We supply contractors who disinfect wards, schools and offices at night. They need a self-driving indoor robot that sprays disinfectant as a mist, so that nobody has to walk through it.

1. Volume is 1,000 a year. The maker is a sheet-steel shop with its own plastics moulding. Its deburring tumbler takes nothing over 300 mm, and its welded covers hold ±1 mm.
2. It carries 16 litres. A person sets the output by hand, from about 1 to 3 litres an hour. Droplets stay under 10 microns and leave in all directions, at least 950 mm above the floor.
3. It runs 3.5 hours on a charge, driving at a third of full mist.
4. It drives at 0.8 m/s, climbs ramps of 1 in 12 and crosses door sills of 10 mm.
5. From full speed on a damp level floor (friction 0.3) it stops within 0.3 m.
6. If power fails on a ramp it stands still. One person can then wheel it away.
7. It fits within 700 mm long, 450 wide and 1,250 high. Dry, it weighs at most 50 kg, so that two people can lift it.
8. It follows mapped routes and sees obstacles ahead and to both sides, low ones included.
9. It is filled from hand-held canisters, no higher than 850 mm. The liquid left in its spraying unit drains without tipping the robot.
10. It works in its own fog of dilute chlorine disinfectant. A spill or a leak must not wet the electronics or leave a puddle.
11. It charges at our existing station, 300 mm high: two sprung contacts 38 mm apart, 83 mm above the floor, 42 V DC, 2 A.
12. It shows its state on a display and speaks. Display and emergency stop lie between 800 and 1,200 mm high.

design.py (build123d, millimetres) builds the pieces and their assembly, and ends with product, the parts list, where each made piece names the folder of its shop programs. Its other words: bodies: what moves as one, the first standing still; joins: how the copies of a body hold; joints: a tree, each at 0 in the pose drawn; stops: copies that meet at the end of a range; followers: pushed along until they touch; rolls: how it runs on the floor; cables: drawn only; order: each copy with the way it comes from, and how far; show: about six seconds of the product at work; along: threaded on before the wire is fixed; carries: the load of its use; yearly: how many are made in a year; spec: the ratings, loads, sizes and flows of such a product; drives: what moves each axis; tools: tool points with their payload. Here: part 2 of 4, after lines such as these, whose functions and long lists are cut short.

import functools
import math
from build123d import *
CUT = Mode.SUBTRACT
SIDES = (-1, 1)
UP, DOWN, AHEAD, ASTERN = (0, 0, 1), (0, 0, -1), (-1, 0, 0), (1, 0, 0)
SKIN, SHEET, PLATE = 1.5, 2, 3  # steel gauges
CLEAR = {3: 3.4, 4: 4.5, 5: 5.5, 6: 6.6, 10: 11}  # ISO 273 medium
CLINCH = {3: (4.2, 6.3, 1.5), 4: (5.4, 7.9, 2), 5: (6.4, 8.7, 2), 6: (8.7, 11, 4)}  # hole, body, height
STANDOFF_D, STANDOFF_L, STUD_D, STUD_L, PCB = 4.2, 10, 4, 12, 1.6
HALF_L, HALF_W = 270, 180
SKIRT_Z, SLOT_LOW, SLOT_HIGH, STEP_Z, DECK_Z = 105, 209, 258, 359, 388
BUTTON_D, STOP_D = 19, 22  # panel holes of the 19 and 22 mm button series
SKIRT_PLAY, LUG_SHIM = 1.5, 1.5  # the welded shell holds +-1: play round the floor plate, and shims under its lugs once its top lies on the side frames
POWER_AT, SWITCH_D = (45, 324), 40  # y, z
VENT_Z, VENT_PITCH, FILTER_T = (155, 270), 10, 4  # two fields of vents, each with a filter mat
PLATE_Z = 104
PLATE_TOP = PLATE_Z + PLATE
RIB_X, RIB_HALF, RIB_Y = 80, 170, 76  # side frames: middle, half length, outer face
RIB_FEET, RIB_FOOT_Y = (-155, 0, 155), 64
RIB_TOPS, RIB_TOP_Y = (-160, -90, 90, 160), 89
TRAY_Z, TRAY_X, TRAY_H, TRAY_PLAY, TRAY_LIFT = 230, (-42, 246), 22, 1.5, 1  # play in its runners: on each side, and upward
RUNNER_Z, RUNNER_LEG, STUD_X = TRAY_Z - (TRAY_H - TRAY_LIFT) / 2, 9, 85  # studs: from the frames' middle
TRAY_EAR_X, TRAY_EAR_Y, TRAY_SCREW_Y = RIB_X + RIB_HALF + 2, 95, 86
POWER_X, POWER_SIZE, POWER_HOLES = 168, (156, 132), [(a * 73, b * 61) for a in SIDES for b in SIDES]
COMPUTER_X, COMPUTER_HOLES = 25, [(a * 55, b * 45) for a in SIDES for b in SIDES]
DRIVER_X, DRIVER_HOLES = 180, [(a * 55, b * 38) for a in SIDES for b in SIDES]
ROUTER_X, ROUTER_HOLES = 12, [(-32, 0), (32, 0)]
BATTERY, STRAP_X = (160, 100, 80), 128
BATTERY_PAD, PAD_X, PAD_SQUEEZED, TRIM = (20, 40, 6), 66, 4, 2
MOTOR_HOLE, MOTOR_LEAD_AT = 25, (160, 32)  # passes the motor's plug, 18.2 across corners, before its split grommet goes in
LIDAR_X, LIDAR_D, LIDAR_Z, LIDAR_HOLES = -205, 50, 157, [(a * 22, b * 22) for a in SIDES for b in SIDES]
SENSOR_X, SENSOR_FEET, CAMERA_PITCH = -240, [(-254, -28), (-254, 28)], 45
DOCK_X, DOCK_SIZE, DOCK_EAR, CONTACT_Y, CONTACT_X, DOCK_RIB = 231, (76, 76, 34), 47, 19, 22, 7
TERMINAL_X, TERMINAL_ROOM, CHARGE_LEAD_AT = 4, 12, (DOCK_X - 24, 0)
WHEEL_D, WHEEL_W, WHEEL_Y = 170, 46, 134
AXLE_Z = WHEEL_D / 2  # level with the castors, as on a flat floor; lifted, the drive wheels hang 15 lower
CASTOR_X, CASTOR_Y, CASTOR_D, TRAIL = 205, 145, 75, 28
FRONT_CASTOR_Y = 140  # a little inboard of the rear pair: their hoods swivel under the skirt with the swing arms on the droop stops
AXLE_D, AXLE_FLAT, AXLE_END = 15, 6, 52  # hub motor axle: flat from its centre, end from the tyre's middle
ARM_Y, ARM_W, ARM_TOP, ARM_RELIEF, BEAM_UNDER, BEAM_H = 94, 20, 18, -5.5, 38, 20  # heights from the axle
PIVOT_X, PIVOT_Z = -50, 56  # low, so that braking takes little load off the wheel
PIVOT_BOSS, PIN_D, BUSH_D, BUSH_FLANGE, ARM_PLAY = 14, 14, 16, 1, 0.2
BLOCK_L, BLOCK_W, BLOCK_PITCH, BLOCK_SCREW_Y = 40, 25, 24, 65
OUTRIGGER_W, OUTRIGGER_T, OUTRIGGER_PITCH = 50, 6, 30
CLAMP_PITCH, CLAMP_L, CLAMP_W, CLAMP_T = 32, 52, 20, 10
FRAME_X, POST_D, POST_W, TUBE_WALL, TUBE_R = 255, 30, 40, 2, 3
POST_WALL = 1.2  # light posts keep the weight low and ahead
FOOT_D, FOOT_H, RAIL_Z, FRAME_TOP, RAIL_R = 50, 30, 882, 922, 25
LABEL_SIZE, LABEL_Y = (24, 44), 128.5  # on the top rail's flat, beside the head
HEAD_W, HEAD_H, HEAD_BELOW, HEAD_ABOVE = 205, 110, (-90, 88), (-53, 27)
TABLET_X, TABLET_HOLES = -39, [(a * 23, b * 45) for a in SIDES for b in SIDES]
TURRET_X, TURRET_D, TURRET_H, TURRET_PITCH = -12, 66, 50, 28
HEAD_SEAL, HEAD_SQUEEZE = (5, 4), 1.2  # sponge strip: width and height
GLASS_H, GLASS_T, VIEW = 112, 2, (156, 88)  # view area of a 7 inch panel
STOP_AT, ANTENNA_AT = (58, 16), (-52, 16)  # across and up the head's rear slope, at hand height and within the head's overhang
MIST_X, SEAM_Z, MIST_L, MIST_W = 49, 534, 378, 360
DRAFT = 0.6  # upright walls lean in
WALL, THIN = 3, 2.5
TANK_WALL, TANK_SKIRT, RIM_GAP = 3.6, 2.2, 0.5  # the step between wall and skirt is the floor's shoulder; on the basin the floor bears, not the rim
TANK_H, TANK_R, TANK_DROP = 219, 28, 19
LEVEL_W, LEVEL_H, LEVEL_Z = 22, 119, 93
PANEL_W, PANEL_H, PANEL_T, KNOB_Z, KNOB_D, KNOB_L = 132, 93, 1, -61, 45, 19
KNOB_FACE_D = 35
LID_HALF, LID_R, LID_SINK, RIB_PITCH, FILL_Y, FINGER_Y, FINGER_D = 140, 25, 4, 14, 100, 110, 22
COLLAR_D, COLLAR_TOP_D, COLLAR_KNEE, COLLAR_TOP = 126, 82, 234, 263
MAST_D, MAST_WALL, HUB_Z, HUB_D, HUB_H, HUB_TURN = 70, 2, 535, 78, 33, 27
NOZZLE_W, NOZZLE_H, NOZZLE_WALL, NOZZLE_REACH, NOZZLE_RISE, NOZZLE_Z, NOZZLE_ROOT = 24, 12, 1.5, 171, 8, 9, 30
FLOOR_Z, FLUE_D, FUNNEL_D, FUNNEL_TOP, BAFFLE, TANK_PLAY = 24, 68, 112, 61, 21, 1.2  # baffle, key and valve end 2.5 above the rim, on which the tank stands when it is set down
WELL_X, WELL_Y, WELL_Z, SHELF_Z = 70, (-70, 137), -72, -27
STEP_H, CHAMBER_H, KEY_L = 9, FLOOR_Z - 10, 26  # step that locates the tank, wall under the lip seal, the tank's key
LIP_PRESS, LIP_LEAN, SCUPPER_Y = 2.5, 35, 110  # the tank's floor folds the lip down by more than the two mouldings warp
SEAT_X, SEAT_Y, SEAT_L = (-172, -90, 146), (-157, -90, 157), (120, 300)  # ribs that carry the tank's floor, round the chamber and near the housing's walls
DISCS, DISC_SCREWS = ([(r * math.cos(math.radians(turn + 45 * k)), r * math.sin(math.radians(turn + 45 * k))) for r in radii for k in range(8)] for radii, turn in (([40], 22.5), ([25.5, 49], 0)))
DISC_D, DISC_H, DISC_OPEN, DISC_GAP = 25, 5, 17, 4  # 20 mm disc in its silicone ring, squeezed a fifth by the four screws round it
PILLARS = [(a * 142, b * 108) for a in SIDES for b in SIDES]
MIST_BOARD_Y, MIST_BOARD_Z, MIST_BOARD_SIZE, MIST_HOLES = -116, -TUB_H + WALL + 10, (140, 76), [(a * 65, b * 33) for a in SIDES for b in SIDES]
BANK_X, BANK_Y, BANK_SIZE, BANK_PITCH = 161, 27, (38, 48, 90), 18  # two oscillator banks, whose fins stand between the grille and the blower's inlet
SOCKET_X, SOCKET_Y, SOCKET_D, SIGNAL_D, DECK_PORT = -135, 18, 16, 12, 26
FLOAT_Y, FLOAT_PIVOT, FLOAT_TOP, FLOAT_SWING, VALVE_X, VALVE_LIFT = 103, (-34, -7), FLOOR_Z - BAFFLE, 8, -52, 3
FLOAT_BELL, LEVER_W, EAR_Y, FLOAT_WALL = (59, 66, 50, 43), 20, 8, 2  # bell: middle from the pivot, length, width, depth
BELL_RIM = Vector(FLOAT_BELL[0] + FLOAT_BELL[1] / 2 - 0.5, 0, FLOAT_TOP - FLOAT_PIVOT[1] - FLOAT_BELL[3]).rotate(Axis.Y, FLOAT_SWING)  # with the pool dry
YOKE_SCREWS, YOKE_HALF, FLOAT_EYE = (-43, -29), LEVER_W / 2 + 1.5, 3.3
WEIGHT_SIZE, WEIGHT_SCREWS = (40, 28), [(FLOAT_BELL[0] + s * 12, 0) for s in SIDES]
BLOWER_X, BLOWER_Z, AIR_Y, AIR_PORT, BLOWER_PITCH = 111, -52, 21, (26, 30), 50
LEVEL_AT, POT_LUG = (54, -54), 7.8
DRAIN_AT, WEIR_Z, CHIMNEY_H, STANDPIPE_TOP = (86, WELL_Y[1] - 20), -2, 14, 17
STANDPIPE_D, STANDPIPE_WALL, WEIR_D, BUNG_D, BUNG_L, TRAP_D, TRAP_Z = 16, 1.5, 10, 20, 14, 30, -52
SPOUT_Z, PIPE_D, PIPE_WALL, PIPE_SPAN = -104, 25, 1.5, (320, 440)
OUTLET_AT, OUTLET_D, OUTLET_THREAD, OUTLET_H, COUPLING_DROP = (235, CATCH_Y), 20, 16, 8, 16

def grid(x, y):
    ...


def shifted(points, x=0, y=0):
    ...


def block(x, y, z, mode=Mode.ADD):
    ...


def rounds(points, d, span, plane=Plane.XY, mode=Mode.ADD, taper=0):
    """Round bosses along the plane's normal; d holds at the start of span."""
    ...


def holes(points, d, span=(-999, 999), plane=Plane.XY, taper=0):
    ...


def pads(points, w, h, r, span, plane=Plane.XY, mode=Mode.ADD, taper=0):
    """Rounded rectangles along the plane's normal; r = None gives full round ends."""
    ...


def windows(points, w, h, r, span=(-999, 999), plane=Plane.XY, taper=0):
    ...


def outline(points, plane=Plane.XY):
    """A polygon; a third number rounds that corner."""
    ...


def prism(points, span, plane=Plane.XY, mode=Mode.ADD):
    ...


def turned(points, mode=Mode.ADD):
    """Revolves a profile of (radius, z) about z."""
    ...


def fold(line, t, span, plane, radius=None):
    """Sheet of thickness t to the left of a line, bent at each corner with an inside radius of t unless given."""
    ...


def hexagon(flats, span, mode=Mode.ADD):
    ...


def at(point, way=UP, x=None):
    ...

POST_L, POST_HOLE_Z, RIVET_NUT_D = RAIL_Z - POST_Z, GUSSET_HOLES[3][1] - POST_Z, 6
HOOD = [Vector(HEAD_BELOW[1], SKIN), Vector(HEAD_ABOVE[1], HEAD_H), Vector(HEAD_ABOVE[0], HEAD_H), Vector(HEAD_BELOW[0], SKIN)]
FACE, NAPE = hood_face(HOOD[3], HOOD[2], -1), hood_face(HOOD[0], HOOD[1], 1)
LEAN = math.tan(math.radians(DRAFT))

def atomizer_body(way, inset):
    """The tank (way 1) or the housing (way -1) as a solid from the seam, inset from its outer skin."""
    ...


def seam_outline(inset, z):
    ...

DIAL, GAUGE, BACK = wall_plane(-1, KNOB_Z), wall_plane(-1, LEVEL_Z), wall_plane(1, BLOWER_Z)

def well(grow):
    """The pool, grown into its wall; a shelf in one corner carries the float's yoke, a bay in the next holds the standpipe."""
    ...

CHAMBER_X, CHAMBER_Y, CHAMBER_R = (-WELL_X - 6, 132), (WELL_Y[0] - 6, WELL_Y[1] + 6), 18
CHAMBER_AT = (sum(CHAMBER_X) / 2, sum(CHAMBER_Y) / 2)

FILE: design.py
def chamber(grow, span, mode=Mode.ADD, taper=0):
    """The outline of the mist chamber, grown into its wall."""
    pads([CHAMBER_AT], CHAMBER_X[1] - CHAMBER_X[0] + 2 * grow, CHAMBER_Y[1] - CHAMBER_Y[0] + 2 * grow, CHAMBER_R + grow, span, mode=mode, taper=taper)


def spout(grow):
    """Socket for the standpipe's bung and, below it, the spout that enters the drain pipe: their bore, grown into the wall."""
    r, bore, seat = BUNG_D / 2 + grow, 7 + grow, WELL_Z - BUNG_L - grow
    with BuildPart() as part:
        turned([(0, WELL_Z), (r + 0.1, WELL_Z), (r - 0.1, seat), (bore - 0.1, seat), (bore - 0.4, SPOUT_Z), (0, SPOUT_Z)])
    return Pos(*DRAIN_AT) * part.part


def make_basin():
    under, yoke, step = WELL_Z - THIN, [(x, FLOAT_Y) for x in YOKE_SCREWS], TANK_SKIRT + TANK_PLAY
    with BuildPart() as basin:
        extrude(seam_outline(step, 0), amount=STEP_H, dir=UP, taper=6)  # locates the tank, 15 below its weld
        extrude(seam_outline(step + THIN, 0), amount=STEP_H, dir=UP, taper=-1, mode=CUT)
        windows(grid(MIST_L / 2 - step, SCUPPER_Y), 16, 10, 1, (0, STEP_H), taper=-3)  # scuppers, so that no drip stands on the plate
        chamber(THIN, (0, CHAMBER_H), taper=0.6)
        chamber(0, (0, CHAMBER_H), CUT, taper=-0.6)
        pads([(x, CHAMBER_AT[1]) for x in SEAT_X], THIN, SEAT_L[0], 0.8, (0, FLOOR_Z), taper=0.6)  # seats of the tank's floor
        pads([(0, y) for y in SEAT_Y], SEAT_L[1], THIN, 0.8, (0, FLOOR_Z), taper=0.6)
        pads([(BLOWER_X, AIR_Y)], AIR_PORT[0] + 5, AIR_PORT[1] + 5, 4.5, (0, CHIMNEY_H), taper=1)  # air chimney
        pads([(s * 45, 0) for s in SIDES], 2.2, MIST_W - 12, 0.8, (-THIN, -THIN - 22), taper=0.8)  # ribs from wall to wall, cut by the pool
        pads([(0, -56), (0, 80)], MIST_L - 12, 2.2, 0.8, (-THIN, -THIN - 22), taper=0.8)
        add(well(THIN))
        add(spout(2.2))
        extrude(seam_outline(1, -THIN), amount=THIN, dir=UP)
        add(well(0), mode=CUT)
        windows([(BLOWER_X, AIR_Y)], *AIR_PORT, 2, (-THIN, CHIMNEY_H), taper=-1)
        rounds(DISCS, DISC_D + 4, (under, under - 2.5), taper=1)
        holes(DISCS, DISC_D + 0.4, (under, under - 3), taper=-1)
        holes(DISCS, DISC_OPEN, (under, WELL_Z))
        rounds(DISC_SCREWS, 7, (under, under - DISC_GAP), taper=1)
        rounds(DISC_SCREWS, 7, (WELL_Z, WELL_Z + 6.5), taper=2)
        holes(DISC_SCREWS, 2.8, (under - DISC_GAP, WELL_Z + 4.5), taper=0.6)
        rounds(yoke, 6.5, (SHELF_Z - THIN, SHELF_Z - 11.5), taper=1)
        holes(yoke, 2.3, (SHELF_Z, SHELF_Z - 9.5), taper=0.6)
        rounds([(FLOAT_PIVOT[0] + BELL_RIM.X, FLOAT_Y)], 4, (FLOAT_PIVOT[1] + BELL_RIM.Z, WELL_Z - 1), taper=-1)  # the float rests here
        add(spout(0), mode=CUT)
        holes([LEVEL_AT], 8.3, (under, WELL_Z))
        with BuildSketch(Plane.XY) as slots:  # toward the middle, since PP shrinks more than the housing's ABS, and less evenly
            for x, y in PILLARS:
                with Locations((x, y)):
                    SlotOverall(7, 4.8, rotation=math.degrees(math.atan2(y, x)))
        extrude(slots.sketch, amount=-THIN, mode=CUT)
        holes(BANK_SCREWS, CLEAR[4])
        holes([(BLOWER_X, AIR_Y + s * BLOWER_PITCH / 2) for s in SIDES], CLEAR[3])
    return basin.part


STANDPIPE_L, WEIR_HOLE_Z = STANDPIPE_TOP - WELL_Z + BUNG_L, WEIR_Z + WEIR_D / 2 - WELL_Z + BUNG_L


def make_standpipe():
    """Stands in its bung at z = 0; the lower edge of its cross hole is the weir."""
    with BuildPart() as pipe:
        rounds([(0, 0)], STANDPIPE_D, (0, STANDPIPE_L))
        holes([(0, 0)], STANDPIPE_D - 2 * STANDPIPE_WALL)
        holes([(0, WEIR_HOLE_Z)], WEIR_D, plane=Plane.XZ)
    return pipe.part


TRAP_WALL, TRAP_H = 2, STANDPIPE_TOP - TRAP_Z


def make_standpipe_hood():
    """The standpipe's handle; its roof lies on the pipe at z = 0. Its skirt dips 24 into the pool, so that no mist goes down the drain."""
    r, grip, lean = TRAP_D / 2, STANDPIPE_D / 2 - STANDPIPE_WALL + 0.05, TRAP_H * LEAN
    with BuildPart() as hood:
        turned([(0, 0), (grip - 1.7, 0), (grip - 1.6, -8), (grip - 0.6, -8), (grip - 0.04, -7), (grip + 0.04, 0), (r - TRAP_WALL, 0, 0.8), (r - TRAP_WALL + lean, -TRAP_H), (r + lean, -TRAP_H), (r, TRAP_WALL, 2), (0, TRAP_WALL)])
    return hood.part


def make_disc_plate():
    """Presses the eight discs' rings against the basin."""
    with BuildPart() as plate:
        rounds([(0, 0)], 120, (0, PLATE))
        holes(DISCS, DISC_OPEN)
        holes(DISC_SCREWS, 3.9)
    return plate.part


def make_float_lever():
    """About its pin. When the pool falls, the air bell sinks and the short arm lifts the tank valve."""
    x, length, width, deep = FLOAT_BELL
    top = FLOAT_TOP - FLOAT_PIVOT[1]
    with BuildPart() as lever:
        pads([(x, 0)], length, width, 6, (top, top - deep), taper=1)
        pads([(2, 0)], 56, LEVER_W, 2, (top, top - WALL), taper=1)
        windows([(x, 0)], length - 2 * FLOAT_WALL, width - 2 * FLOAT_WALL, 4, (top - FLOAT_WALL, top - deep), taper=-1)
        pads([(0, s * EAR_Y) for s in SIDES], 10, 3.2, 1, (top - 1, -4), taper=1)
        holes([(0, 0)], FLOAT_EYE, plane=Plane.XZ)
        rounds(WEIGHT_SCREWS, 6.5, (top - 1, top - 10.5), taper=1)
        holes(WEIGHT_SCREWS, 2.3, (top, top - 8.5), taper=0.6)  # blind, so that the bell keeps its air
    return lever.part


def make_float_weight():
    """With it the sinking float pushes the valve with 1.1 N, three times its spring and the head of 16 litres."""
    with BuildPart() as weight:
        pads([(0, 0)], *WEIGHT_SIZE, 3, (0, SHEET))
        holes(shifted(WEIGHT_SCREWS, -FLOAT_BELL[0]), 3.2)
    return weight.part


def make_float_yoke():
    """About the float's pin."""
    low, half = SHELF_Z - FLOAT_PIVOT[1], YOKE_HALF
    with BuildPart() as yoke:
        fold([(-half, 5), (-half, low), (half, low), (half, 5)], 1, (-15, 11), Plane.YZ)
        holes([(0, 0)], FLOAT_EYE, plane=Plane.XZ)
        holes([(x - FLOAT_PIVOT[0], 0) for x in YOKE_SCREWS], 3.2)
    return yoke.part


LID_Z = TANK_H - LID_SINK


def lid_recess(grow):
    with BuildPart() as recess:
        pads([(0, 0)], 2 * (LID_HALF + grow), 2 * (LID_HALF + grow), LID_R + grow, (LID_Z - grow, TANK_H + 1), taper=-3)
    return recess.part


def tank_room(inset):
    with BuildPart() as room:
        add(atomizer_body(1, inset))
        add(lid_recess(inset), mode=CUT)
    return room.part


def make_tank_shell():
    """Its floor goes in from below, up to the shoulder, and is welded to the skirt."""
    under, flue = LID_Z - TANK_WALL, FLUE_D + 2 * THIN + 1.2
    with BuildPart() as shell:
        add(tank_room(0))
        add(tank_room(TANK_WALL), mode=CUT)
        add(split(atomizer_body(1, TANK_SKIRT), Plane.XY.offset(FLOOR_Z + WALL), Keep.BOTTOM, mode=Mode.PRIVATE), mode=CUT)
        split(bisect_by=Plane.XY.offset(RIM_GAP), keep=Keep.TOP)
        extrude(seam_outline(TANK_SKIRT - 0.7, RIM_GAP), amount=3, dir=UP, taper=25, mode=CUT)  # lead-in
        holes([(0, 0)], flue, (under, LID_Z))
        holes([(0, 0)], flue + TANK_WALL, (under, under + TANK_WALL / 2), taper=45)  # lead-in
        windows([(0, s * FILL_Y) for s in SIDES], 180, 56, 20, (under, LID_Z))
        windows([(0, LEVEL_Z)], LEVEL_W, LEVEL_H, None, (-MIST_L, 10 - MIST_L / 2), Plane.YZ)
    return shell.part


FLUE_TOP, FLUE_FOOT = LID_Z - 0.5, FLUE_D / 2 + (LID_Z - FUNNEL_TOP) * LEAN
VALVE_D, VALVE_BOSS = 16, 7  # M16 x 1.5; its boss hangs under the floor, so that the tank runs empty
CROWN_D, CROWN_H, CROWN_WALL, CROWN_SLOT = 22, 7, 2, 8  # slotted ring that carries the strainer


def floor_ribs(turn, reach):
    """Four ribs from the funnel outward, which carry the liquid's weight to the walls"""
    root, high, low = FLOOR_Z + WALL - 1, 50, 24
    with BuildPart() as ribs:
        with BuildSketch(Plane.XY.offset(root)):
            with PolarLocations(reach / 2 + 20, 4, turn):
                Rectangle(reach - 30, 3.4)
        extrude(amount=high + 1, taper=DRAFT)
        turned([(FUNNEL_D / 2 + 0.6, root), (reach, root), (reach - 12, root + low, 8), (FUNNEL_D / 2, root + high), (FLUE_FOOT + 1.5, root + high), (FLUE_FOOT + 1.5, FUNNEL_TOP + 0.5)], Mode.INTERSECT)
    return ribs.part


def make_tank_floor():
    """With the flue that leads the mist up through the liquid, and the baffle below it. On a tank turned half round, its key lands on the basin's rear seat, 21 high."""
    r, funnel, top = FLUE_D / 2, FUNNEL_D / 2, FLOOR_Z + WALL
    valve, crown = [(VALVE_X, FLOAT_Y)], (top, top + CROWN_H)
    tip = [(r + THIN, FLUE_TOP - 1.4), (r + THIN - 0.8, FLUE_TOP), (r + 0.6, FLUE_TOP), (r, FLUE_TOP - 1.4)]  # lead-ins for the shell and the collar's O-ring
    with BuildPart() as floor:
        add(atomizer_body(1, TANK_SKIRT + 0.5))
        block((-MIST_L, MIST_L), (-MIST_W, MIST_W), (FLOOR_Z, top), Mode.INTERSECT)
        holes([(0, 0)], FUNNEL_D + 2)
        turned([*tip, (FLUE_FOOT, FUNNEL_TOP), (funnel - 0.3, FLOOR_Z + 1), (funnel, FLOOR_Z - BAFFLE), (funnel + 2, FLOOR_Z - BAFFLE), (funnel + 2.4, FLOOR_Z), (funnel + 2.4, top), (funnel + 1.5, top),
                (FLUE_FOOT + THIN, FUNNEL_TOP + 1)])
        pads([(7 - SEAT_X[2] - KEY_L / 2, -CHAMBER_AT[1])], KEY_L, THIN, 0.8, (FLOOR_Z, FLOOR_Z - BAFFLE), taper=0.6)  # key
        add([floor_ribs(0, 172), floor_ribs(45, 234)])
        rounds(valve, VALVE_D + 2 * WALL, (FLOOR_Z, FLOOR_Z - VALVE_BOSS), taper=1)
        rounds(valve, CROWN_D, crown, taper=1)
        holes(valve, CROWN_D - 2 * CROWN_WALL, crown[::-1], taper=1)
        for size in ((CROWN_D + 4, CROWN_SLOT), (CROWN_SLOT, CROWN_D + 4)):
            windows(valve, *size, 1, crown[::-1], taper=1)
        holes(valve, VALVE_D)
    return floor.part


def make_level_window():
    """Its flange is welded to the inside of the tank's front at z = 0."""
    with BuildPart() as window:
        pads([(0, 0)], LEVEL_W + 10, LEVEL_H + 10, None, (0, -1.5))
        pads([(0, 0)], LEVEL_W - 0.3, LEVEL_H - 0.3, None, (0, TANK_WALL), taper=1)
        windows([(0, 0)], LEVEL_W - 4, LEVEL_H - 4, None, (-1.5, TANK_WALL - 2), taper=1)
    return window.part


def make_tank_lid():
    """One of two halves that lie round the collar."""
    half, r, plate = LID_HALF - 0.5, LID_R - 0.5, THIN
    with BuildPart() as lid:
        prism([(-half, 0.3), (half, 0.3), (half, half, r), (-half, half, r)], (0, LID_SINK))
        holes([(0, 0)], COLLAR_D + 1.5)
        holes([(0, FINGER_Y)], FINGER_D, (0, LID_SINK))  # finger hole and vent, over the filling hole
        with BuildSketch(Plane.XY.offset(plate)) as grooves:
            with Locations(Rot(0, 0, 45)):
                with GridLocations(0, RIB_PITCH, 1, 29):
                    Rectangle(3 * LID_HALF, RIB_PITCH - 3)
            add(outline([(4 - half, 4.3), (half - 4, 4.3), (half - 4, half - 4, r - 4), (4 - half, half - 4, r - 4)]), mode=Mode.INTERSECT)
            Circle(COLLAR_D / 2 + 5, mode=CUT)
            with Locations((0, FINGER_Y)):
                Circle(FINGER_D / 2 + 3, mode=CUT)
        extrude([f for f in grooves.sketch.faces() if f.area > 60], amount=LID_SINK, dir=UP, mode=CUT)
    return lid.part


FLUE_SPIGOT, PLUG_L, PLUG_R, PLUG_BORE = 40, 25, MAST_D / 2 - MAST_WALL - 0.35, 29.3  # spigots in the flue and in the tube
SEAL_BORE, SEAL_CORD, SEAL_AT, SEAL_GROOVE_D, SEAL_GROOVE_W = 61.5, 2.5, 16, 62, 3.4  # O-ring, squeezed a fifth
FLUE_SEAL_BORE, FLUE_SEAL_AT, FLUE_GROOVE_D = 64, 30, 64.5  # the O-ring that holds the mast in the flue


def tube_plug(z, way):
    """Profile of a spigot in the tube, from its shoulder at z over its tip to the bore."""
    return [(r, z + way * h) for r, h in ((PLUG_R, 0), (PLUG_R - 0.25, PLUG_L - 2.5), (PLUG_R - 1.3, PLUG_L), (PLUG_BORE, PLUG_L))]


def seal_groove(z, d=SEAL_GROOVE_D):
    low, high = z - SEAL_GROOVE_W / 2, z + SEAL_GROOVE_W / 2
    turned([(d / 2, low), (MAST_D / 2, low), (MAST_D / 2, high), (d / 2, high)], CUT)


COLLAR_H = COLLAR_TOP - LID_Z


def collar_moulding():
    """Stands on the tank at z = 0; one spigot enters the flue, the other the tube."""
    r, knee, flue, crown = COLLAR_D / 2, COLLAR_KNEE - LID_Z, FLUE_D / 2 - 0.55, COLLAR_TOP_D / 2
    with BuildPart() as collar:
        turned([(r, 0), (r - 0.3, knee, 4), (crown, COLLAR_H, 1.5), *tube_plug(COLLAR_H, 1), (PLUG_BORE + 0.25, COLLAR_H), (PLUG_BORE + 0.8, COLLAR_H - 4), (PLUG_BORE + 1.55, -FLUE_SPIGOT), (flue - 0.7, -FLUE_SPIGOT), (flue, 1 - FLUE_SPIGOT),
                (flue + 0.75, COLLAR_H - THIN, 1), (crown - 1.2, COLLAR_H - THIN, 1), (r - 0.3 - THIN, knee - 1, 2), (r - THIN + 0.1, 0)])
    return collar.part


def make_collar():
    with BuildPart() as collar:
        add(collar_moulding())
        seal_groove(COLLAR_H + SEAL_AT)
        seal_groove(-FLUE_SEAL_AT, FLUE_GROOVE_D)
    return collar.part


MAST_L, MAST_BORE = HUB_Z - COLLAR_TOP, MAST_D - 2 * MAST_WALL
MAST_LEAD_L, MAST_LEAD_ANGLE, MAST_LEAD_R = 2.5, 15, 3  # lead-in for the O-rings to ISO 3601-2, rounded into the bore
MAST_MOUTH = MAST_BORE + 2 * MAST_LEAD_L * math.tan(math.radians(MAST_LEAD_ANGLE))


def make_mist_tube():
    """Both mouths are wider than the O-rings in their grooves."""
    r, bore, mouth = MAST_D / 2, MAST_BORE / 2, MAST_MOUTH / 2
    with BuildPart() as tube:
        turned([(mouth, 0), (r, 0), (r, MAST_L), (mouth, MAST_L), (bore, MAST_L - MAST_LEAD_L, MAST_LEAD_R), (bore, MAST_LEAD_L, MAST_LEAD_R)])
    return tube.part


def nozzle_plane(k):
    """On the hub's axis, with z along nozzle k and x level."""
    turn, rise = math.radians(90 * k), math.radians(NOZZLE_RISE)
    return Plane(origin=(0, 0, NOZZLE_Z + 1), x_dir=(-math.sin(turn), math.cos(turn), 0), z_dir=(math.cos(turn) * math.cos(rise), math.sin(turn) * math.cos(rise), math.sin(rise)))


HUB_CAP = 2


def nozzle_port(k):
    """Its roof follows the nozzle, its sill is level so that a slide draws out; the weld fills the wedge between."""
    rise, wide, high = math.radians(NOZZLE_RISE), NOZZLE_W + 0.06, NOZZLE_H + 0.06
    sill = NOZZLE_Z + 1 + (NOZZLE_ROOT + 3.8) * math.tan(rise) - high / 2 / math.cos(rise)
    with BuildPart() as port:
        pads([(0, sill + high / 2)], wide, high, 2, (NOZZLE_ROOT + 2, HUB_D - 6), Plane.YZ.rotated((0, 0, 90 * k)))
        pads([(0, 1)], wide, high - 2, 2, (NOZZLE_ROOT + 4, HUB_D - 4), nozzle_plane(k))
        mouth = [(35.5, wide / 2 - 0.2), (37, wide / 2 + 0.7), (HUB_D - 6, wide / 2 + 0.7)]  # lead-in
        prism([*mouth, *((x, -y) for x, y in mouth[::-1])], (sill + 1.2, sill + high - 0.8), Plane.XY.rotated((0, 0, 90 * k)))
    return port.part


def hub_moulding():
    """Its shoulder sits on the tube at z = 0, its spigot in the bore."""
    r, top = HUB_D / 2, HUB_H - HUB_CAP
    with BuildPart() as hub:
        turned([(r - 0.55, 0), (r, top), (r - THIN, top), (r - THIN - 0.5, THIN, 1), (PLUG_BORE + 0.3, THIN, 1), *tube_plug(0, -1)[::-1]])
        for k in range(4):
            add(nozzle_port(k), mode=CUT)
    return hub.part


def make_nozzle_hub():
    with BuildPart() as hub:
        add(hub_moulding())
        seal_groove(-SEAL_AT)
    return hub.part


def make_hub_cap():
    r = HUB_D / 2
    with BuildPart() as cap:
        turned([(0, 0), (r - THIN - 2, 0), (r - THIN - 1.9, -2.5), (r - THIN - 0.3, -2.5), (r - THIN - 0.15, 0), (r, 0), (r, HUB_CAP, 1.2), (0, HUB_CAP)])
    return cap.part


NOZZLE_L = NOZZLE_REACH - NOZZLE_ROOT


def make_nozzle():
    with BuildPart() as nozzle:
        pads([(0, 0)], NOZZLE_W, NOZZLE_H, 2, (0, NOZZLE_L))
        windows([(0, 0)], NOZZLE_W - 2 * NOZZLE_WALL, NOZZLE_H - 2 * NOZZLE_WALL, 2 - NOZZLE_WALL)
    return nozzle.part


def make_knob_panel():
    with BuildPart() as panel:
        pads([(0, 0)], PANEL_W, PANEL_H, 3, (0, PANEL_T))
        holes([(0, 0)], 18)
    return panel.part


KNOB_GAP, SHAFT_END, SHAFT_FLAT = 1.5, 18, 1.5  # from the wall; 6 mm D shaft
KNOB_HUB_Z = 10.5


def make_knob():
    """Its rim is z = 0. A steel ring closes its slit hub on the shaft."""
    r, face, bore = KNOB_D / 2, KNOB_FACE_D / 2, SHAFT_END - KNOB_GAP
    with BuildPart() as knob:
        turned([(r + 0.5, 0), (r - 0.3, KNOB_L - 2), (r - 2.3, KNOB_L), (0, KNOB_L), (0, KNOB_L - THIN), (r - 2.5, KNOB_L - THIN, 1.5), (r - 1.7, 0)])
        rounds([(0, 0)], 9.2, (KNOB_L - THIN, KNOB_HUB_Z), taper=1)
        windows([(0, 0)], 12, 1.2, 0.2, (KNOB_HUB_Z, KNOB_HUB_Z + 4.5), taper=1)
        with BuildSketch(Plane.XY.offset(bore)) as socket:
            Circle(2.985)
            with Locations((0, SHAFT_FLAT + 1.985)):
                Rectangle(8, 4, mode=CUT)
        extrude(socket.sketch, amount=-10, mode=CUT)
        windows([(0, -9)], 3, 14, None, (KNOB_L - 0.8, KNOB_L))  # pointer
        turned([(face - 0.9, KNOB_L), (face - 0.4, KNOB_L - 0.8), (face + 0.4, KNOB_L - 0.8), (face + 0.9, KNOB_L)], CUT)  # groove between face and rim
    return knob.part


def circuit_board(size, points, d):
    with BuildPart() as board:
        pads([(0, 0)], *size, 3, (0, PCB))
        holes(points, d)
    return board.part


def make_power_board():
    return circuit_board(POWER_SIZE, POWER_HOLES, 3.2)


def make_mist_board():
    return circuit_board(MIST_BOARD_SIZE, MIST_HOLES, 3.2)


# Screw places that several pieces share
PIVOT_SCREWS = [(PIVOT_X + k * BLOCK_PITCH / 2, s * BLOCK_SCREW_Y) for s in SIDES for k in SIDES]
FRONT_CASTORS, REAR_CASTORS = [(-CASTOR_X, s * FRONT_CASTOR_Y) for s in SIDES], [(CASTOR_X, s * CASTOR_Y) for s in SIDES]
RIB_SCREWS = [(RIB_X + x, s * RIB_FOOT_Y) for s in SIDES for x in RIB_FEET]
STRAP_SCREWS = [(s * STRAP_X, 0) for s in SIDES]
DOCK_SCREWS = [(DOCK_X, s * DOCK_EAR) for s in SIDES]
MOTOR_HOLES = [(MOTOR_LEAD_AT[0], s * MOTOR_LEAD_AT[1]) for s in SIDES]
DECK_SCREWS = [(RIB_X + x, s * RIB_TOP_Y) for s in SIDES for x in RIB_TOPS[:3]]
FOOT_SCREWS = [(RIB_X + RIB_TOPS[3], s * RIB_TOP_Y) for s in SIDES]
MIST_BOSSES = shifted(MIST_HOLES, 0, MIST_BOARD_Y)
BANK_HOLES = [(4 + s * BANK_PITCH / 2, 0) for s in SIDES]
BANK_SCREWS = [hole for s in SIDES for hole in shifted(BANK_HOLES, BANK_X, s * BANK_Y)]
TRAY_STANDOFFS = shifted(POWER_HOLES, POWER_X) + shifted(COMPUTER_HOLES, COMPUTER_X)
TRAY_UNITS = shifted(DRIVER_HOLES, DRIVER_X) + shifted(ROUTER_HOLES, ROUTER_X)


# ---------------------------------------------------------------- bought: fasteners

O = [(0, 0)]


def shank(d, length):
    return [(0, -length), (0.38 * d, -length), (d / 2, 0.12 * d - length), (d / 2, 0)]


@functools.cache
def button_screw(d, length):
    head, high, key = {3: (5.7, 1.65, 2), 4: (7.6, 2.2, 2.5), 5: (9.5, 2.75, 3), 6: (10.5, 3.3, 4)}[d]  # ISO 7380
    with BuildPart() as screw:
        turned([*shank(d, length), (head / 2, 0), (head / 2, 0.2 * high), (0.38 * head, 0.7 * high), (0.22 * head + 0.3, high), (0, high)])
        hexagon(key, (0.3 * high, high), CUT)
    return screw.part


@functools.cache
def cap_screw(d, length):
    head, key = {4: (7, 3), 5: (8.5, 4), 6: (10, 5)}[d]  # ISO 4762
    with BuildPart() as screw:
        turned([*shank(d, length), (head / 2, 0), (head / 2, 0.9 * d), (head / 2 - 0.1 * d, d), (0, d)])
        hexagon(key, (d / 2, d), CUT)
    return screw.part


@functools.cache
def thumb_screw():
    """DIN 464 M4 x 10."""
    with BuildPart() as screw:
        turned([*shank(4, 10), (4, 0), (4, 6), (8, 6), (8, 9.1), (7.6, 9.5), (0, 9.5)])
        hexagon(2.5, (6.5, 9.5), CUT)
    return screw.part


@functools.cache
def tapping_screw(d, length):
    head, high = 1.9 * d, 0.83 * d
    with BuildPart() as screw:
        turned([(0, -length), (0.1 * d, -length), (d / 2, 0.8 * d - length), (d / 2, 0), (head / 2, 0), (head / 2, 0.55 * high), (0.33 * head, high), (0, high)])
        for w, h in ((0.9 * d, 0.2 * d), (0.2 * d, 0.9 * d)):
            block((-w / 2, w / 2), (-h / 2, h / 2), (0.4 * high, high), CUT)
    return screw.part


@functools.cache
def clinch_nut(d):
    hole, body, high = CLINCH[d]
    with BuildPart() as nut:
        turned([(d / 2, -0.9), (hole / 2, -0.9), (hole / 2, 0), (body / 2, 0), (body / 2, high), (d / 2, high)])
    return nut.part


@functools.cache
def clinch_stud():
    with BuildPart() as stud:
        turned([*((r, -z) for r, z in shank(STUD_D, STUD_L)), (0, 0)])
    return stud.part


@functools.cache
def ring(bore, outside, high):
    with BuildPart() as part:
        turned([(bore / 2, 0), (outside / 2, 0), (outside / 2, high), (bore / 2, high)])
    return part.part


@functools.cache
def hex_nut(d, flats, high, collar=0):
    with BuildPart() as nut:
        hexagon(flats, (0, high))
        if collar:
            rounds(O, flats - 1, (high, high + collar))
        holes(O, d)
    return nut.part


@functools.cache
def rubber_foot(d, high):
    with BuildPart() as foot:
        turned([(0, -high), (0.42 * d, -high), (d / 2, 0), (0, 0)])
    return foot.part


@functools.cache
def grommet(hole, t, bore):
    with BuildPart() as part:
        r, lip = hole / 2, hole / 2 + 1
        turned([(bore / 2, -2), (lip, -2, 1), (lip, 0), (r, 0), (r, t), (lip, t), (lip, t + 2, 1), (bore / 2, t + 2)])
    return part.part


@functools.cache
def o_ring(bore, cord=SEAL_CORD):
    with BuildPart() as seal:
        Torus((bore + cord) / 2, cord / 2)
    return seal.part


def make_port_seal():
    """A sponge strip laid round both deck ports, as it is before the atomizer's weight squeezes it to 4."""
    with BuildPart() as seal:
        pads(O, DECK_PORT + 16, DECK_PORT + 16 + 2 * SOCKET_Y, None, (0, 5.5))
        windows(O, DECK_PORT + 6, DECK_PORT + 6 + 2 * SOCKET_Y, None)
    return seal.part


def make_head_seal():
    """A sponge strip along a cheek's edge, as it is before the hood squeezes it; the cheek's inner face is z = 0."""
    (wide, high), inset = HEAD_SEAL, SKIN - HEAD_SQUEEZE
    with BuildPart() as seal:
        extrude(offset(outline([(p.X, p.Y, 2 * SKIN) for p in HOOD]), -inset, mode=Mode.PRIVATE), amount=wide, dir=UP)
        extrude(offset(outline([(p.X, p.Y) for p in HOOD]), -inset - high, mode=Mode.PRIVATE), amount=wide, dir=UP, mode=CUT)
        block(HEAD_BELOW, (0, 7), (0, wide), CUT)
    return seal.part


@functools.cache
def filter_mat(wide, high):
    with BuildPart() as mat:
        pads(O, wide, high, 4, (0, -FILTER_T))
    return mat.part


def make_chamber_seal():
    """Its channel grips the chamber's wall. Free, its lip stands LIP_PRESS above the seats; the tank's floor folds that much of it flat, as drawn, and the blower's pressure helps to close it."""
    crown, top, lean = CHAMBER_H + 1.2, FLOOR_Z + 0.4, math.radians(LIP_LEAN)
    knee, land = THIN - (top - crown) * math.tan(lean), LIP_PRESS / math.cos(lean)
    with BuildPart() as seal:
        chamber(THIN + 1, (CHAMBER_H - 6, crown))
        chamber(THIN - 0.2, (CHAMBER_H - 6, CHAMBER_H), CUT)
        chamber(0.2, (CHAMBER_H - 6, CHAMBER_H))
        chamber(-1, (CHAMBER_H - 6, crown), CUT)
        chamber(THIN, (crown, top), taper=LIP_LEAN)
        chamber(THIN - 1.2, (crown, top - 1), CUT, taper=LIP_LEAN)
        chamber(knee - land, (top - 1, top), CUT)
    return seal.part


@functools.cache
def e_clip(groove, outside, t):
    with BuildPart() as clip:
        add(ring(groove, outside, t))
        prism([(-0.31 * groove, 0), (0.31 * groove, 0), (0.62 * groove, 0.56 * outside), (-0.62 * groove, 0.56 * outside)], (0, t), mode=CUT)
    return clip.part

def make_pivot_bush():
    """Flanged polymer bush 14 x 16 x 10; the flange stands on z = 0."""
    with BuildPart() as bush:
        turned([(PIN_D / 2 + 0.01, -9), (BUSH_D / 2 - 0.4, -9), (BUSH_D / 2 + 0.04, -8), (BUSH_D / 2 + 0.04, 0), (11, 0), (11, BUSH_FLANGE), (PIN_D / 2 + 0.01, BUSH_FLANGE)])
    return bush.part


TERMINAL_T, TERMINAL_L, BARREL_D = 0.8, 14, 4.4


def make_ring_terminal():
    """Its barrel points to -x."""
    with BuildPart() as terminal:
        rounds(O, 8, (0, TERMINAL_T))
        block((-TERMINAL_L, 0), (-1.5, 1.5), (0, TERMINAL_T))
        rounds([(0, BARREL_D / 2 + 0.1)], BARREL_D, (-TERMINAL_L, 6 - TERMINAL_L), Plane.YZ)
        holes(O, 4.3)
    return terminal.part


PILLAR_L = DECK_Z - SHEET - STEP_Z


def make_deck_spacer():
    with BuildPart() as spacer:
        hexagon(8, (0, PILLAR_L))
        turned([*shank(5, 8), (0, 0)])
        holes(O, 5, (PILLAR_L - 11, PILLAR_L))
    return spacer.part


FLOAT_GROOVE = 2 * YOKE_HALF + 0.5


def make_float_pin():
    """The underside of its head is z = 0; groove for DIN 6799 2.3."""
    with BuildPart() as pin:
        turned([(0, -1), (2.5, -1), (2.5, 0), (1.5, 0), (1.5, FLOAT_GROOVE), (1.15, FLOAT_GROOVE), (1.15, FLOAT_GROOVE + 0.65), (1.5, FLOAT_GROOVE + 0.65), (1.5, 25.7), (1.2, 26), (0, 26)])
    return pin.part


def make_post_nut():
    """As set: its head flush with the wall at z = 0, its fold behind the wall."""
    r = RIVET_NUT_D / 2
    with BuildPart() as nut:
        turned([(2, 0), (r + 0.5, 0), (r, -0.5), (r, -POST_WALL), (r + 1, -POST_WALL), (r + 1, -3.5), (r, -3.5), (r, -9), (2, -9)])
    return nut.part


def make_battery_trim():
    """Round the floor plate's opening: it keeps the cut edge off the pack and takes up its tolerance."""
    length, width, _ = BATTERY
    with BuildPart() as trim:
        for grow, span in ((TRIM + 1.5, (-1.5, 0)), (TRIM, (0, PLATE)), (TRIM + 1.5, (PLATE, PLATE + 1.5))):
            pads(O, length + 2 * grow, width + 2 * grow, 6 + grow, span)
        windows(O, length, width, 6)
    return trim.part


def make_warning_label():
    with BuildPart() as label:
        pads(O, *LABEL_SIZE, 3, (0, 0.3))
    return label.part


def make_battery_pad():
    with BuildPart() as pad:
        Box(*BATTERY_PAD, align=(Align.CENTER, Align.CENTER, Align.MIN))
    return pad.part


# ---------------------------------------------------------------- bought: hub motor (z points outward), castor

SLOTS, POLES, BORE_R, TOOTH_R, MAGNET_R, RIM_R = 27, 30, 46, 59.5, 63, 68


def stator_teeth(mode):
    with BuildSketch(Plane.XY) as teeth:
        with PolarLocations((BORE_R + TOOTH_R) / 2 - 1, SLOTS):
            Rectangle(TOOTH_R - BORE_R, 5)
        with PolarLocations(TOOTH_R - 1.25, SLOTS):
            Rectangle(2, 11)
    extrude(teeth.sketch, amount=9, both=True, mode=mode)


def make_motor_stator():
    shoulder = ARM_Y + ARM_W / 2 - WHEEL_Y
    with BuildPart() as stator:
        turned([(4, -AXLE_END), (AXLE_D / 2 - 0.8, -AXLE_END), (AXLE_D / 2 - 0.02, 0.8 - AXLE_END), (AXLE_D / 2 - 0.02, shoulder), (10.5, shoulder), (10.5, -23), (8.48, -23), (8.48, -9), (11, -9), (11, -2), (40, -2), (40, -9),
                (BORE_R, -9), (BORE_R, 9), (40, 9), (40, 2), (11, 2), (11, 9), (8.48, 9), (8.48, 18.5), (0, 18.5), (0, -4), (4, -4)])
        stator_teeth(Mode.ADD)
        block((-9, 9), (-9, -AXLE_FLAT), (-AXLE_END, shoulder), CUT)
    return stator.part


def make_motor_winding():
    with BuildPart() as winding:
        with BuildSketch(Plane.XY) as coils:
            with PolarLocations(BORE_R + 6, SLOTS):
                Rectangle(10, 9.5)
        extrude(coils.sketch, amount=13, both=True)
        turned([(BORE_R + 2, 11), (BORE_R + 6, 11), (BORE_R + 6, 14.5), (BORE_R + 2, 14.5)])
        stator_teeth(CUT)
    return winding.part


def make_motor_encoder():
    with BuildPart() as encoder:
        turned([(24, 2), (38, 2), (38, 3.6), (24, 3.6)])
        block((25, 31), (-3, 3), (3.6, 7))
    return encoder.part


def make_motor_magnets():
    with BuildPart() as magnets:
        turned([(TOOTH_R + 0.5, -10), (MAGNET_R, -10), (MAGNET_R, 10), (TOOTH_R + 0.5, 10)])
        with PolarLocations(TOOTH_R + 1, POLES):
            Box(4, 1, 30, mode=CUT)
    return magnets.part


def make_motor_rotor():
    with BuildPart() as rotor:
        turned([(0, 19.5), (14, 19.5), (14, 19), (17.5, 19), (17.5, 9), (22, 9), (22, 16.5), (MAGNET_R, 16.5), (MAGNET_R, -17), (RIM_R, -17), (RIM_R, 21), (56, 21), (53, 19.5), (28, 19.5), (24, 22.5), (0, 22.5)])
    return rotor.part


def make_motor_cover():
    with BuildPart() as cover:
        turned([(8.7, -22), (24, -22), (27, -20), (RIM_R, -20), (RIM_R, -17), (22, -17), (22, -9), (17.5, -9), (17.5, -19), (14, -19), (14, -19.5), (8.7, -19.5)])
    return cover.part


def make_motor_bearing():
    """6003-2RS, 17 x 35 x 10."""
    with BuildPart() as bearing:
        turned([(8.5, -5), (11, -5), (11, -4.4), (15, -4.4), (15, -5), (17.5, -5), (17.5, 5), (15, 5), (15, 4.4), (11, 4.4), (11, 5), (8.5, 5)])
    return bearing.part


def make_tyre():
    r, w = WHEEL_D / 2, WHEEL_W / 2
    with BuildPart() as tyre:
        turned([(RIM_R, -w, 1), (r, -w, 13), (r, w, 13), (RIM_R, w, 1)])
    return tyre.part


RACE_Z, STEM_L, CASTOR_W = 99, 25, 26


def make_castor_stem():
    """About the swivel axis, on the floor."""
    with BuildPart() as stem:
        turned([(0, 86), (11, 86), (11, 89.9), (6, 89.9), (6, RACE_Z), (27, RACE_Z), (27, PLATE_Z - 1), (26, PLATE_Z), (5, PLATE_Z), (5, PLATE_Z + STEM_L - 1), (4, PLATE_Z + STEM_L), (0, PLATE_Z + STEM_L)])
    return stem.part


def make_castor_fork():
    """A hood round the swivel; the wheel trails toward +x."""
    hood, tail, axle, shoulder, roof = 29, TRAIL + 14, CASTOR_D / 2, 90, CASTOR_D + 3
    with BuildPart() as fork:
        with BuildSketch(Plane.XY.offset(axle - 14)) as plan:
            Circle(hood)
            Polygon((6, -28.3), (tail, -20), (tail, 20), (6, 28.3), align=None)
        extrude(plan.sketch, amount=shoulder - axle + 14)
        prism([(-hood - 1, shoulder), (-hood - 1, 78), (-10, 62, 30), (TRAIL - 10, axle - 14, 4), (tail, axle - 14, 3), (tail, shoulder, 3)], (-hood, hood), Plane.XZ, Mode.INTERSECT)
        turned([(hood, shoulder), (hood, shoulder - 3), (hood + 20, shoulder - 11), (hood + 20, shoulder)], CUT)  # the tail slopes, and so swivels under the skirt
        rounds(O, 2 * hood, (shoulder, RACE_Z - 0.05))
        holes(O, 2 * hood - 7, (0, roof))
        block((0, tail), (-CASTOR_W / 2 - 1.5, CASTOR_W / 2 + 1.5), (0, roof), CUT)
        holes(O, 23, (roof, shoulder))
        holes(O, 12.06)
        rounds([(TRAIL, axle)], 8, (-24, 24), Plane.XZ)
        for s in SIDES:
            rounds([(TRAIL, axle)], 12, (s * (CASTOR_W / 2 + 0.2), s * 25), Plane.XZ)
            rounds([(TRAIL, axle)], 8, (s * 25, s * 27), Plane.XZ, taper=20)  # the axle's riveted heads
    return fork.part


def make_castor_wheel():
    r, w = CASTOR_D / 2, CASTOR_W / 2
    with BuildPart() as wheel:
        turned([(4.03, -w), (11, -w), (12, 3 - w), (25, 3 - w), (26, -w), (r, -w, 10), (r, w, 10), (26, w), (25, w - 3), (12, w - 3), (11, w), (4.03, w)])
    return wheel.part


# ---------------------------------------------------------------- bought: electrics

def sockets(points, z, high, w=12, h=9):
    """Keyed sockets that stand high from z; each lead's plug sits in its mouth."""
    pads(points, w, h, 1, (z, z + high))
    pads(shifted(points, w / 2), 2, 3, 0.4, (z, z + high))
    windows(points, w - 3, h - 3, 0.5, (z + high, z + high / 2))


BATTERY_PLUG = (62, -36)
DRIVER_H, DRIVER_PLUGS = 31, {"left": (20, -32), "right": (20, 32), "power": (54, -30), "bus": (54, 30)}
ROUTER_H, ROUTER_PLUGS = 24, {"power": (20, 22), "lan": (20, 8), "4G": (20, -22), "wifi": (20, -8)}
COMPUTER_PLUGS = {"power": (50, 30), "lan": (50, 5), "head": (50, -20), "lidar": (-50, 20), "camera": (-50, -20)}
TABLET_PLUGS = {"power": (10, 30), "data": (10, -30), "screen": (-18, 0), "speaker": (18, 12), "camera": (-10, -30)}
PLUG_H = 8


def make_battery():
    with BuildPart() as pack:
        pads(O, *BATTERY[:2], 6, (0, BATTERY[2]))
        fillet(pack.edges().group_by(Axis.Z)[-1], 2)
        sockets([BATTERY_PLUG], BATTERY[2], PLUG_H, 9, 16)
        fold([(45, BATTERY[2]), (25, BATTERY[2] + PLUG_H), (-25, BATTERY[2] + PLUG_H), (-45, BATTERY[2])], SKIN, (-44, -28), Plane.XZ, 8)  # lifting loop of webbing, lying slack
    return pack.part


def make_servo_driver():
    """Hangs under z = 0."""
    with BuildPart() as driver:
        pads(O, 135, 97, 3, (0, -DRIVER_H))
        windows([(-20, y) for y in range(-42, 43, 7)], 50, 3.5, 1, (5 - DRIVER_H, -DRIVER_H))
        sockets(list(DRIVER_PLUGS.values()), -DRIVER_H, -PLUG_H, 14, 18)
        holes(DRIVER_HOLES, 4, (0, -9))
    return driver.part


def make_router():
    with BuildPart() as router:
        pads(O, 95, 65, 4, (0, -ROUTER_H))
        sockets(list(ROUTER_PLUGS.values()), -ROUTER_H, -PLUG_H)
        holes(ROUTER_HOLES, 4, (0, -9))
    return router.part


def make_computer():
    with BuildPart() as computer:
        pads(O, 120, 100, 3, (0, PCB))
        block((-32, 32), (-32, 32), (PCB, 26))
        windows([(0, y) for y in range(-27, 28, 6)], 70, 3.5, 0.5, (8, 26))
        sockets(list(COMPUTER_PLUGS.values()), PCB, PLUG_H, 12, 15)
        holes(COMPUTER_HOLES, 3.2)
    return computer.part


def make_tablet_board():
    with BuildPart() as board:
        pads(O, 54, 100, 2, (0, PCB))
        block((-8, 8), (-10, 10), (PCB, 6))
        sockets(list(TABLET_PLUGS.values()), PCB, PLUG_H, 8, 10)
        holes(TABLET_HOLES, 3.2)
    return board.part


LIDAR_BASE, LIDAR_PLUG_Z = 46, 18


def make_lidar():
    r, top = LIDAR_D / 2, SLOT_HIGH - 3 - LIDAR_Z
    with BuildPart() as lidar:
        pads(O, 60, 60, 6, (0, LIDAR_BASE))
        turned([(0, LIDAR_BASE), (r, LIDAR_BASE), (r, top, 2), (0, top)])
        rounds([(0, LIDAR_PLUG_Z)], 12, (30, 38), Plane.YZ)  # M12 socket
        holes(LIDAR_HOLES, 3, (0, 8))
    return lidar.part


def make_depth_camera():
    """Its back is z = 0."""
    with BuildPart() as camera:
        pads(O, 76, 26, 8, (0, 24))
        holes([(x, 0) for x in (-25, 0, 25)], 10, (23, 24))
        pads(O, 14, 8, 2, (0, -6))
        holes([(s * CAMERA_PITCH / 2, 0) for s in SIDES], 3, (0, 8))
    return camera.part


def make_ceiling_camera():
    with BuildPart() as camera:
        pads(O, 36, 36, 4, (0, 22))
        rounds(O, 16, (22, 42))
        holes(O, 11, (41, 42))
        rounds(O, 8, (0, -5))
        holes([(0, s * TURRET_PITCH / 2) for s in SIDES], 3, (0, 8))
    return camera.part


def make_cover_glass():
    with BuildPart() as glass:
        pads(O, HEAD_W, GLASS_H, 2, (0, GLASS_T))
    return glass.part


def make_screen():
    with BuildPart() as screen:
        pads(O, 165, 100, 1, (0, -3.5))
        pads([(0, -15)], 26, 6, 1, (-3.5, -5.5))
    return screen.part


def make_loudspeaker():
    with BuildPart() as speaker:
        turned([(17, 0), (20, 0), (20, -3), (11, -9), (11, -16), (0, -16), (0, -5), (7, -5)])
    return speaker.part


BUTTON_L, STOP_L, SWITCH_L = 32, 40, 64


def make_power_switch():
    """Its wing lies in a cup, clear of the dock and of passers-by."""
    r = SWITCH_D / 2
    with BuildPart() as switch:
        turned([(0, -16), (r, -16), (r, 0), (r + 3, 0), (r + 2, 2), (r - 3, 2), (r - 3, -12), (0, -12)])
        pads(O, 28, 28, 3, (-16, -SWITCH_L))
        pads(O, 6, 30, None, (-12, 3))
    return switch.part


def make_start_button():
    r = BUTTON_D / 2
    with BuildPart() as button:
        turned([(0, -BUTTON_L), (r - 1, -BUTTON_L), (r - 1, -14), (r, -14), (r, 0), (r + 1.5, 0), (r + 1.5, 1), (r, 2.5), (7.5, 2.5), (7.5, 4, 0.8), (0, 4)])
    return button.part


def make_stop_button():
    r = STOP_D / 2
    with BuildPart() as button:
        turned([(0, -STOP_L), (r - 1, -STOP_L), (r - 1, -14), (r, -14), (r, 0), (14.5, 0), (14.5, 8), (9, 8), (9, 15), (20, 15), (20, 25, 6), (0, 27)])
    return button.part


ANTENNA_STUD = 12


def make_antenna():
    """A low puck on the head, outside the steel"""
    with BuildPart() as antenna:
        turned([(0, -ANTENNA_STUD), (6, -ANTENNA_STUD), (6, 0), (23, 0), (22, 15, 6), (0, 15)])
    return antenna.part


SOCKET_IN, SOCKET_OUT = 13, 34


@functools.cache
def deck_connector(d):
    """GX16 or GX12 panel socket; the housing's underside is z = 0."""
    r = d / 2
    with BuildPart() as connector:
        turned([(0, -SOCKET_OUT), (r - 3, -SOCKET_OUT), (r - 0.5, -24), (r - 0.5, -14), (r + 1.2, -14), (r + 1.2, -4), (r, -4), (r, -1.5), (r + 1.5, -1.5), (r + 1.5, 0), (r, 0), (r, 9), (r - 3, 9), (r - 3, SOCKET_IN), (0, SOCKET_IN)])
    return connector.part


# ---------------------------------------------------------------- bought: atomizer

def make_piezo_disc():
    with BuildPart() as disc:
        rounds(O, 20, (-0.6, 0.6))
    return disc.part


def make_disc_ring():
    r, h, bore = DISC_D / 2, DISC_H / 2, DISC_OPEN / 2
    with BuildPart() as seal:
        turned([(bore, -h), (r, -h, 0.8), (r, h, 0.8), (bore, h), (bore, 0.6), (10, 0.6), (10, -0.6), (bore, -0.6)])
    return seal.part


BANK_PLUGS = {"power": (12, 0), **{k: (-12, 11 * k - 16.5) for k in range(4)}}


def make_oscillator_bank():
    """Four self-oscillating stages, each locked to its own disc, under one finned sink; it hangs under z = 0."""
    length, width, high = BANK_SIZE
    with BuildPart() as bank:
        pads(O, length, width, 1, (0, -high))
        windows([(y, -41) for y in range(-20, 21, 5)], 3.5, 62, 1, plane=Plane.YZ)
        sockets(list(BANK_PLUGS.values()), -high, -PLUG_H, 8, 8)
        holes(BANK_HOLES, 4, (0, -8))
    return bank.part


VOLUTE_R, BLOWER_TOP = 38, -THIN - BLOWER_Z


def make_blower_case():
    """About the impeller, which turns about x."""
    wide, deep = AIR_PORT[0] / 2, AIR_PORT[1] / 2
    with BuildPart() as case:
        rounds(O, 2 * VOLUTE_R, (-wide - 2, wide + 2), Plane.YZ)
        block((-wide - 2, wide + 2), (AIR_Y - deep - 2, AIR_Y + deep + 1.5), (0, BLOWER_TOP))
        pads([(0, AIR_Y)], 38, BLOWER_PITCH + 12, 5, (BLOWER_TOP - 6, BLOWER_TOP))
        holes(O, 2 * VOLUTE_R - 4, (-wide, wide), Plane.YZ)
        block((-wide, wide), (AIR_Y - deep, AIR_Y + deep - 0.5), (0, BLOWER_TOP), CUT)
        holes(O, 48, (0, 20), Plane.YZ)
        rounds(O, 22, (-wide, 2), Plane.YZ)
        holes([(0, AIR_Y + s * BLOWER_PITCH / 2) for s in SIDES], 3, (BLOWER_TOP - 7, BLOWER_TOP))
    return case.part


def make_blower_wheel():
    with BuildPart() as wheel:
        turned([(11.04, -12.9), (13, -12.9), (13, -12), (32, -12), (32, -10.5), (13, -10.5), (13, 4, 1.5), (0, 4), (0, 2.1), (11.04, 2.1)])
        with BuildSketch(Plane.XY.offset(-11)) as blades:
            with PolarLocations(27.5, 20):
                Rectangle(8, 1, rotation=30)
        extrude(blades.sketch, amount=23)
    return wheel.part


def make_potentiometer():
    with BuildPart() as pot:
        turned([(0, -WALL - 9), (8.5, -WALL - 9), (8.5, -WALL), (3.5, -WALL), (3.5, 5), (3.02, 5), (3.02, -WALL - 2), (6, -WALL - 2), (6, -WALL - 5), (0, -WALL - 5)])
        block((-POT_LUG - 0.5, 0.5 - POT_LUG), (-1.2, 1.2), (-WALL, 2.3 - WALL))
    return pot.part


def make_potentiometer_shaft():
    with BuildPart() as shaft:
        turned([(0, -WALL - 4.98), (5.9, -WALL - 4.98), (5.9, -WALL - 2.02), (3, -WALL - 2.02), (3, SHAFT_END - 0.5), (2.5, SHAFT_END), (0, SHAFT_END)])
        block((-4, 4), (SHAFT_FLAT, 4), (SHAFT_END - 10, SHAFT_END), CUT)
    return shaft.part


def make_knob_ring():
    """As it is before the hub spreads it."""
    with BuildPart() as spring:
        add(ring(8.7, 9.7, 3.5))
        block((-0.3, 0.3), (0, -6), (0, 3.5), CUT)
    return spring.part


VALVE_TIP, VALVE_SEAT, VALVE_FOOT = FLOAT_TOP - FLOOR_Z, WALL + 1, 4


def make_valve_body():
    """The tank's underside is z = 0."""
    guide, head = VALVE_TIP + VALVE_FOOT + VALVE_LIFT, (-VALVE_BOSS - 4, -VALVE_BOSS)
    with BuildPart() as body:
        hexagon(22, head)
        rounds(O, VALVE_D, (-VALVE_BOSS, VALVE_SEAT))
        holes(O, 10.5)
        block((-6, 6), (-1, 1), head)
        rounds(O, 6, (guide, guide + 10))
        holes(O, 3.2)
    return body.part


def make_valve_stem():
    with BuildPart() as stem:
        turned([(0, VALVE_TIP), (3, VALVE_TIP, 2.8), (3, VALVE_TIP + VALVE_FOOT), (1.5, VALVE_TIP + VALVE_FOOT), (1.5, VALVE_SEAT), (6.5, VALVE_SEAT), (6.5, VALVE_SEAT + 2), (0, VALVE_SEAT + 3)])
    return stem.part


def make_level_switch():
    stem = [point for z in (26, 48) for point in ((3.5, z), (9, z, 1.5), (9, z + 14, 1.5), (3.5, z + 14), (3.5, z + 19), (5.5, z + 19), (5.5, z + 21), (3.5, z + 21))]
    with BuildPart() as switch:
        turned([(0, -14), (4, -14), (4, 0), (7, 0), (7, 4), (3.5, 4), *stem[:-1], (0, stem[-1][1])])
    return switch.part


def make_outlet_boss():
    """Its flange is spin welded to the tank's underside at z = 0."""
    with BuildPart() as boss:
        turned([(OUTLET_THREAD / 2, -OUTLET_H), (12, -OUTLET_H), (12, -3), (15, -3), (15, 0), (OUTLET_D / 2, 0), (OUTLET_D / 2, WALL), (OUTLET_THREAD / 2, WALL)])
    return boss.part


def make_drain_coupling():
    """Its shoulder is z = 0. Once it is screwed home, its elbow is turned astern. It is shut until the hose's plug pushes its poppet back; one solid"""
    mouth = HALF_L + 5 - OUTLET_AT[0]
    with BuildPart() as coupling:
        rounds(O, OUTLET_THREAD, (0, 10))
        hexagon(22, (-4, 0))
        rounds(O, 18, (-4, -COUPLING_DROP))
        rounds([(0, -COUPLING_DROP)], 22, (-11, mouth), Plane.YZ)
        holes(O, 10, (10, -COUPLING_DROP))
        holes([(0, -COUPLING_DROP)], 12, (-6, mouth - 18), Plane.YZ)
        holes([(0, -COUPLING_DROP)], 14, (mouth - 15, mouth), Plane.YZ)
    return coupling.part


def make_valve_strainer():
    """Grips the slotted ring round the valve, and is reached through the filling hole."""
    r = CROWN_D / 2 - 0.1
    with BuildPart() as cap:
        turned([(r, 0), (r + 1.5, 0), (r + 1.5, 24, 1.5), (0, 24), (0, 22.5), (r, 22.5)])
        for plane in (Plane.XZ, Plane.YZ):
            windows([(0, 11)], 12, 19, 2, plane=plane)
    return cap.part


# ---------------------------------------------------------------- places

LEFTWARD, RIGHTWARD = (0, -1, 0), (0, 1, 0)
MIST, HEAD, TRAY_UNDER = Pos(MIST_X, 0, SEAM_Z), Pos(FRAME_X, 0, FRAME_TOP), TRAY_Z - SKIN
HUB = MIST * Pos(0, 0, HUB_Z) * Rot(0, 0, HUB_TURN)
KNOB = MIST * DIAL.location
CASTORS = FRONT_CASTORS + REAR_CASTORS
FLOAT_AT = (FLOAT_PIVOT[0], FLOAT_Y, FLOAT_PIVOT[1])
FLOAT = MIST * Pos(*FLOAT_AT) * Rot(0, FLOAT_SWING, 0)
FLOAT_BACK = FLOAT_TOP - FLOAT_PIVOT[1]
VALVE_OPEN = round((FLOAT_PIVOT[0] - VALVE_X) * math.tan(math.radians(FLOAT_SWING)) + 0.16, 2)  # lifted by the sunken float
RIB_TOP_Z = STEP_Z - SKIN - SHEET
STUDS, TRAY_SCREWS = [RIB_X + k * STUD_X for k in SIDES], [(s * TRAY_SCREW_Y, RUNNER_Z) for s in SIDES]
PIN_Y, OUTRIGGER_TOP = ARM_Y + ARM_W / 2 + BUSH_FLANGE + ARM_PLAY, PLATE_Z + OUTRIGGER_T
CLAMP_Z, CLAMP_SCREWS, LOCK_T = AXLE_Z - AXLE_FLAT - CLAMP_T, [(k * CLAMP_PITCH / 2, s * ARM_Y) for s in SIDES for k in SIDES], 1.8
CONTACTS, CONTACT_Z = [(DOCK_X + CONTACT_X, s * CONTACT_Y) for s in SIDES], PLATE_Z - DOCK_SIZE[2]
TERMINALS, TERMINAL_Z, WAVE_T = shifted(CONTACTS, TERMINAL_X - CONTACT_X), CONTACT_Z + 3.2, 0.5
BLOWER_SCREWS, SEALING_T = [(BLOWER_X, AIR_Y + s * BLOWER_PITCH / 2) for s in SIDES], 1.5
PANEL_X, LUG_Z = HALF_L + SKIN, PLATE_TOP + LUG_SHIM
STOP, ANTENNA = (HEAD * NAPE.location * Pos(*place) for place in (STOP_AT, ANTENNA_AT))
BEHIND_SKIN = Pos(0, 0, -SKIN) * Rot(180, 0, 0)


def level(points, z, way=UP, origin=Pos()):
    return [origin * at((x, y, z), way, ASTERN) for x, y in points]


def upright(x, y, z):
    """For a flat piece that stands along the robot."""
    return at((x, y, z), LEFTWARD, ASTERN)


def outward(x, y, z, s):
    return at((x, s * y, z), (0, s, 0), (-s, 0, 0))


def inward(x, y, z, s):
    return at((x, s * y, z), (0, -s, 0), (s, 0, 0))


def astern(points, x, way=ASTERN):
    return [at((x, y, z), way, (0, way[0], 0)) for y, z in points]


def handed(x, y, z):
    """On both sides, the left one turned half round."""
    return [Pos(x, s * y, z) * Rot(0, 0, 90 - 90 * s) for s in SIDES]


WHEELS = [outward(0, WHEEL_Y, AXLE_Z, s) for s in SIDES]
FORKS = [Pos(x, y, 0) * Rot(0, 0, 180 * (x > 0)) for x, y in CASTORS]
DISC_SEATS = level(DISCS, WELL_Z - THIN - DISC_GAP / 2, UP, MIST)
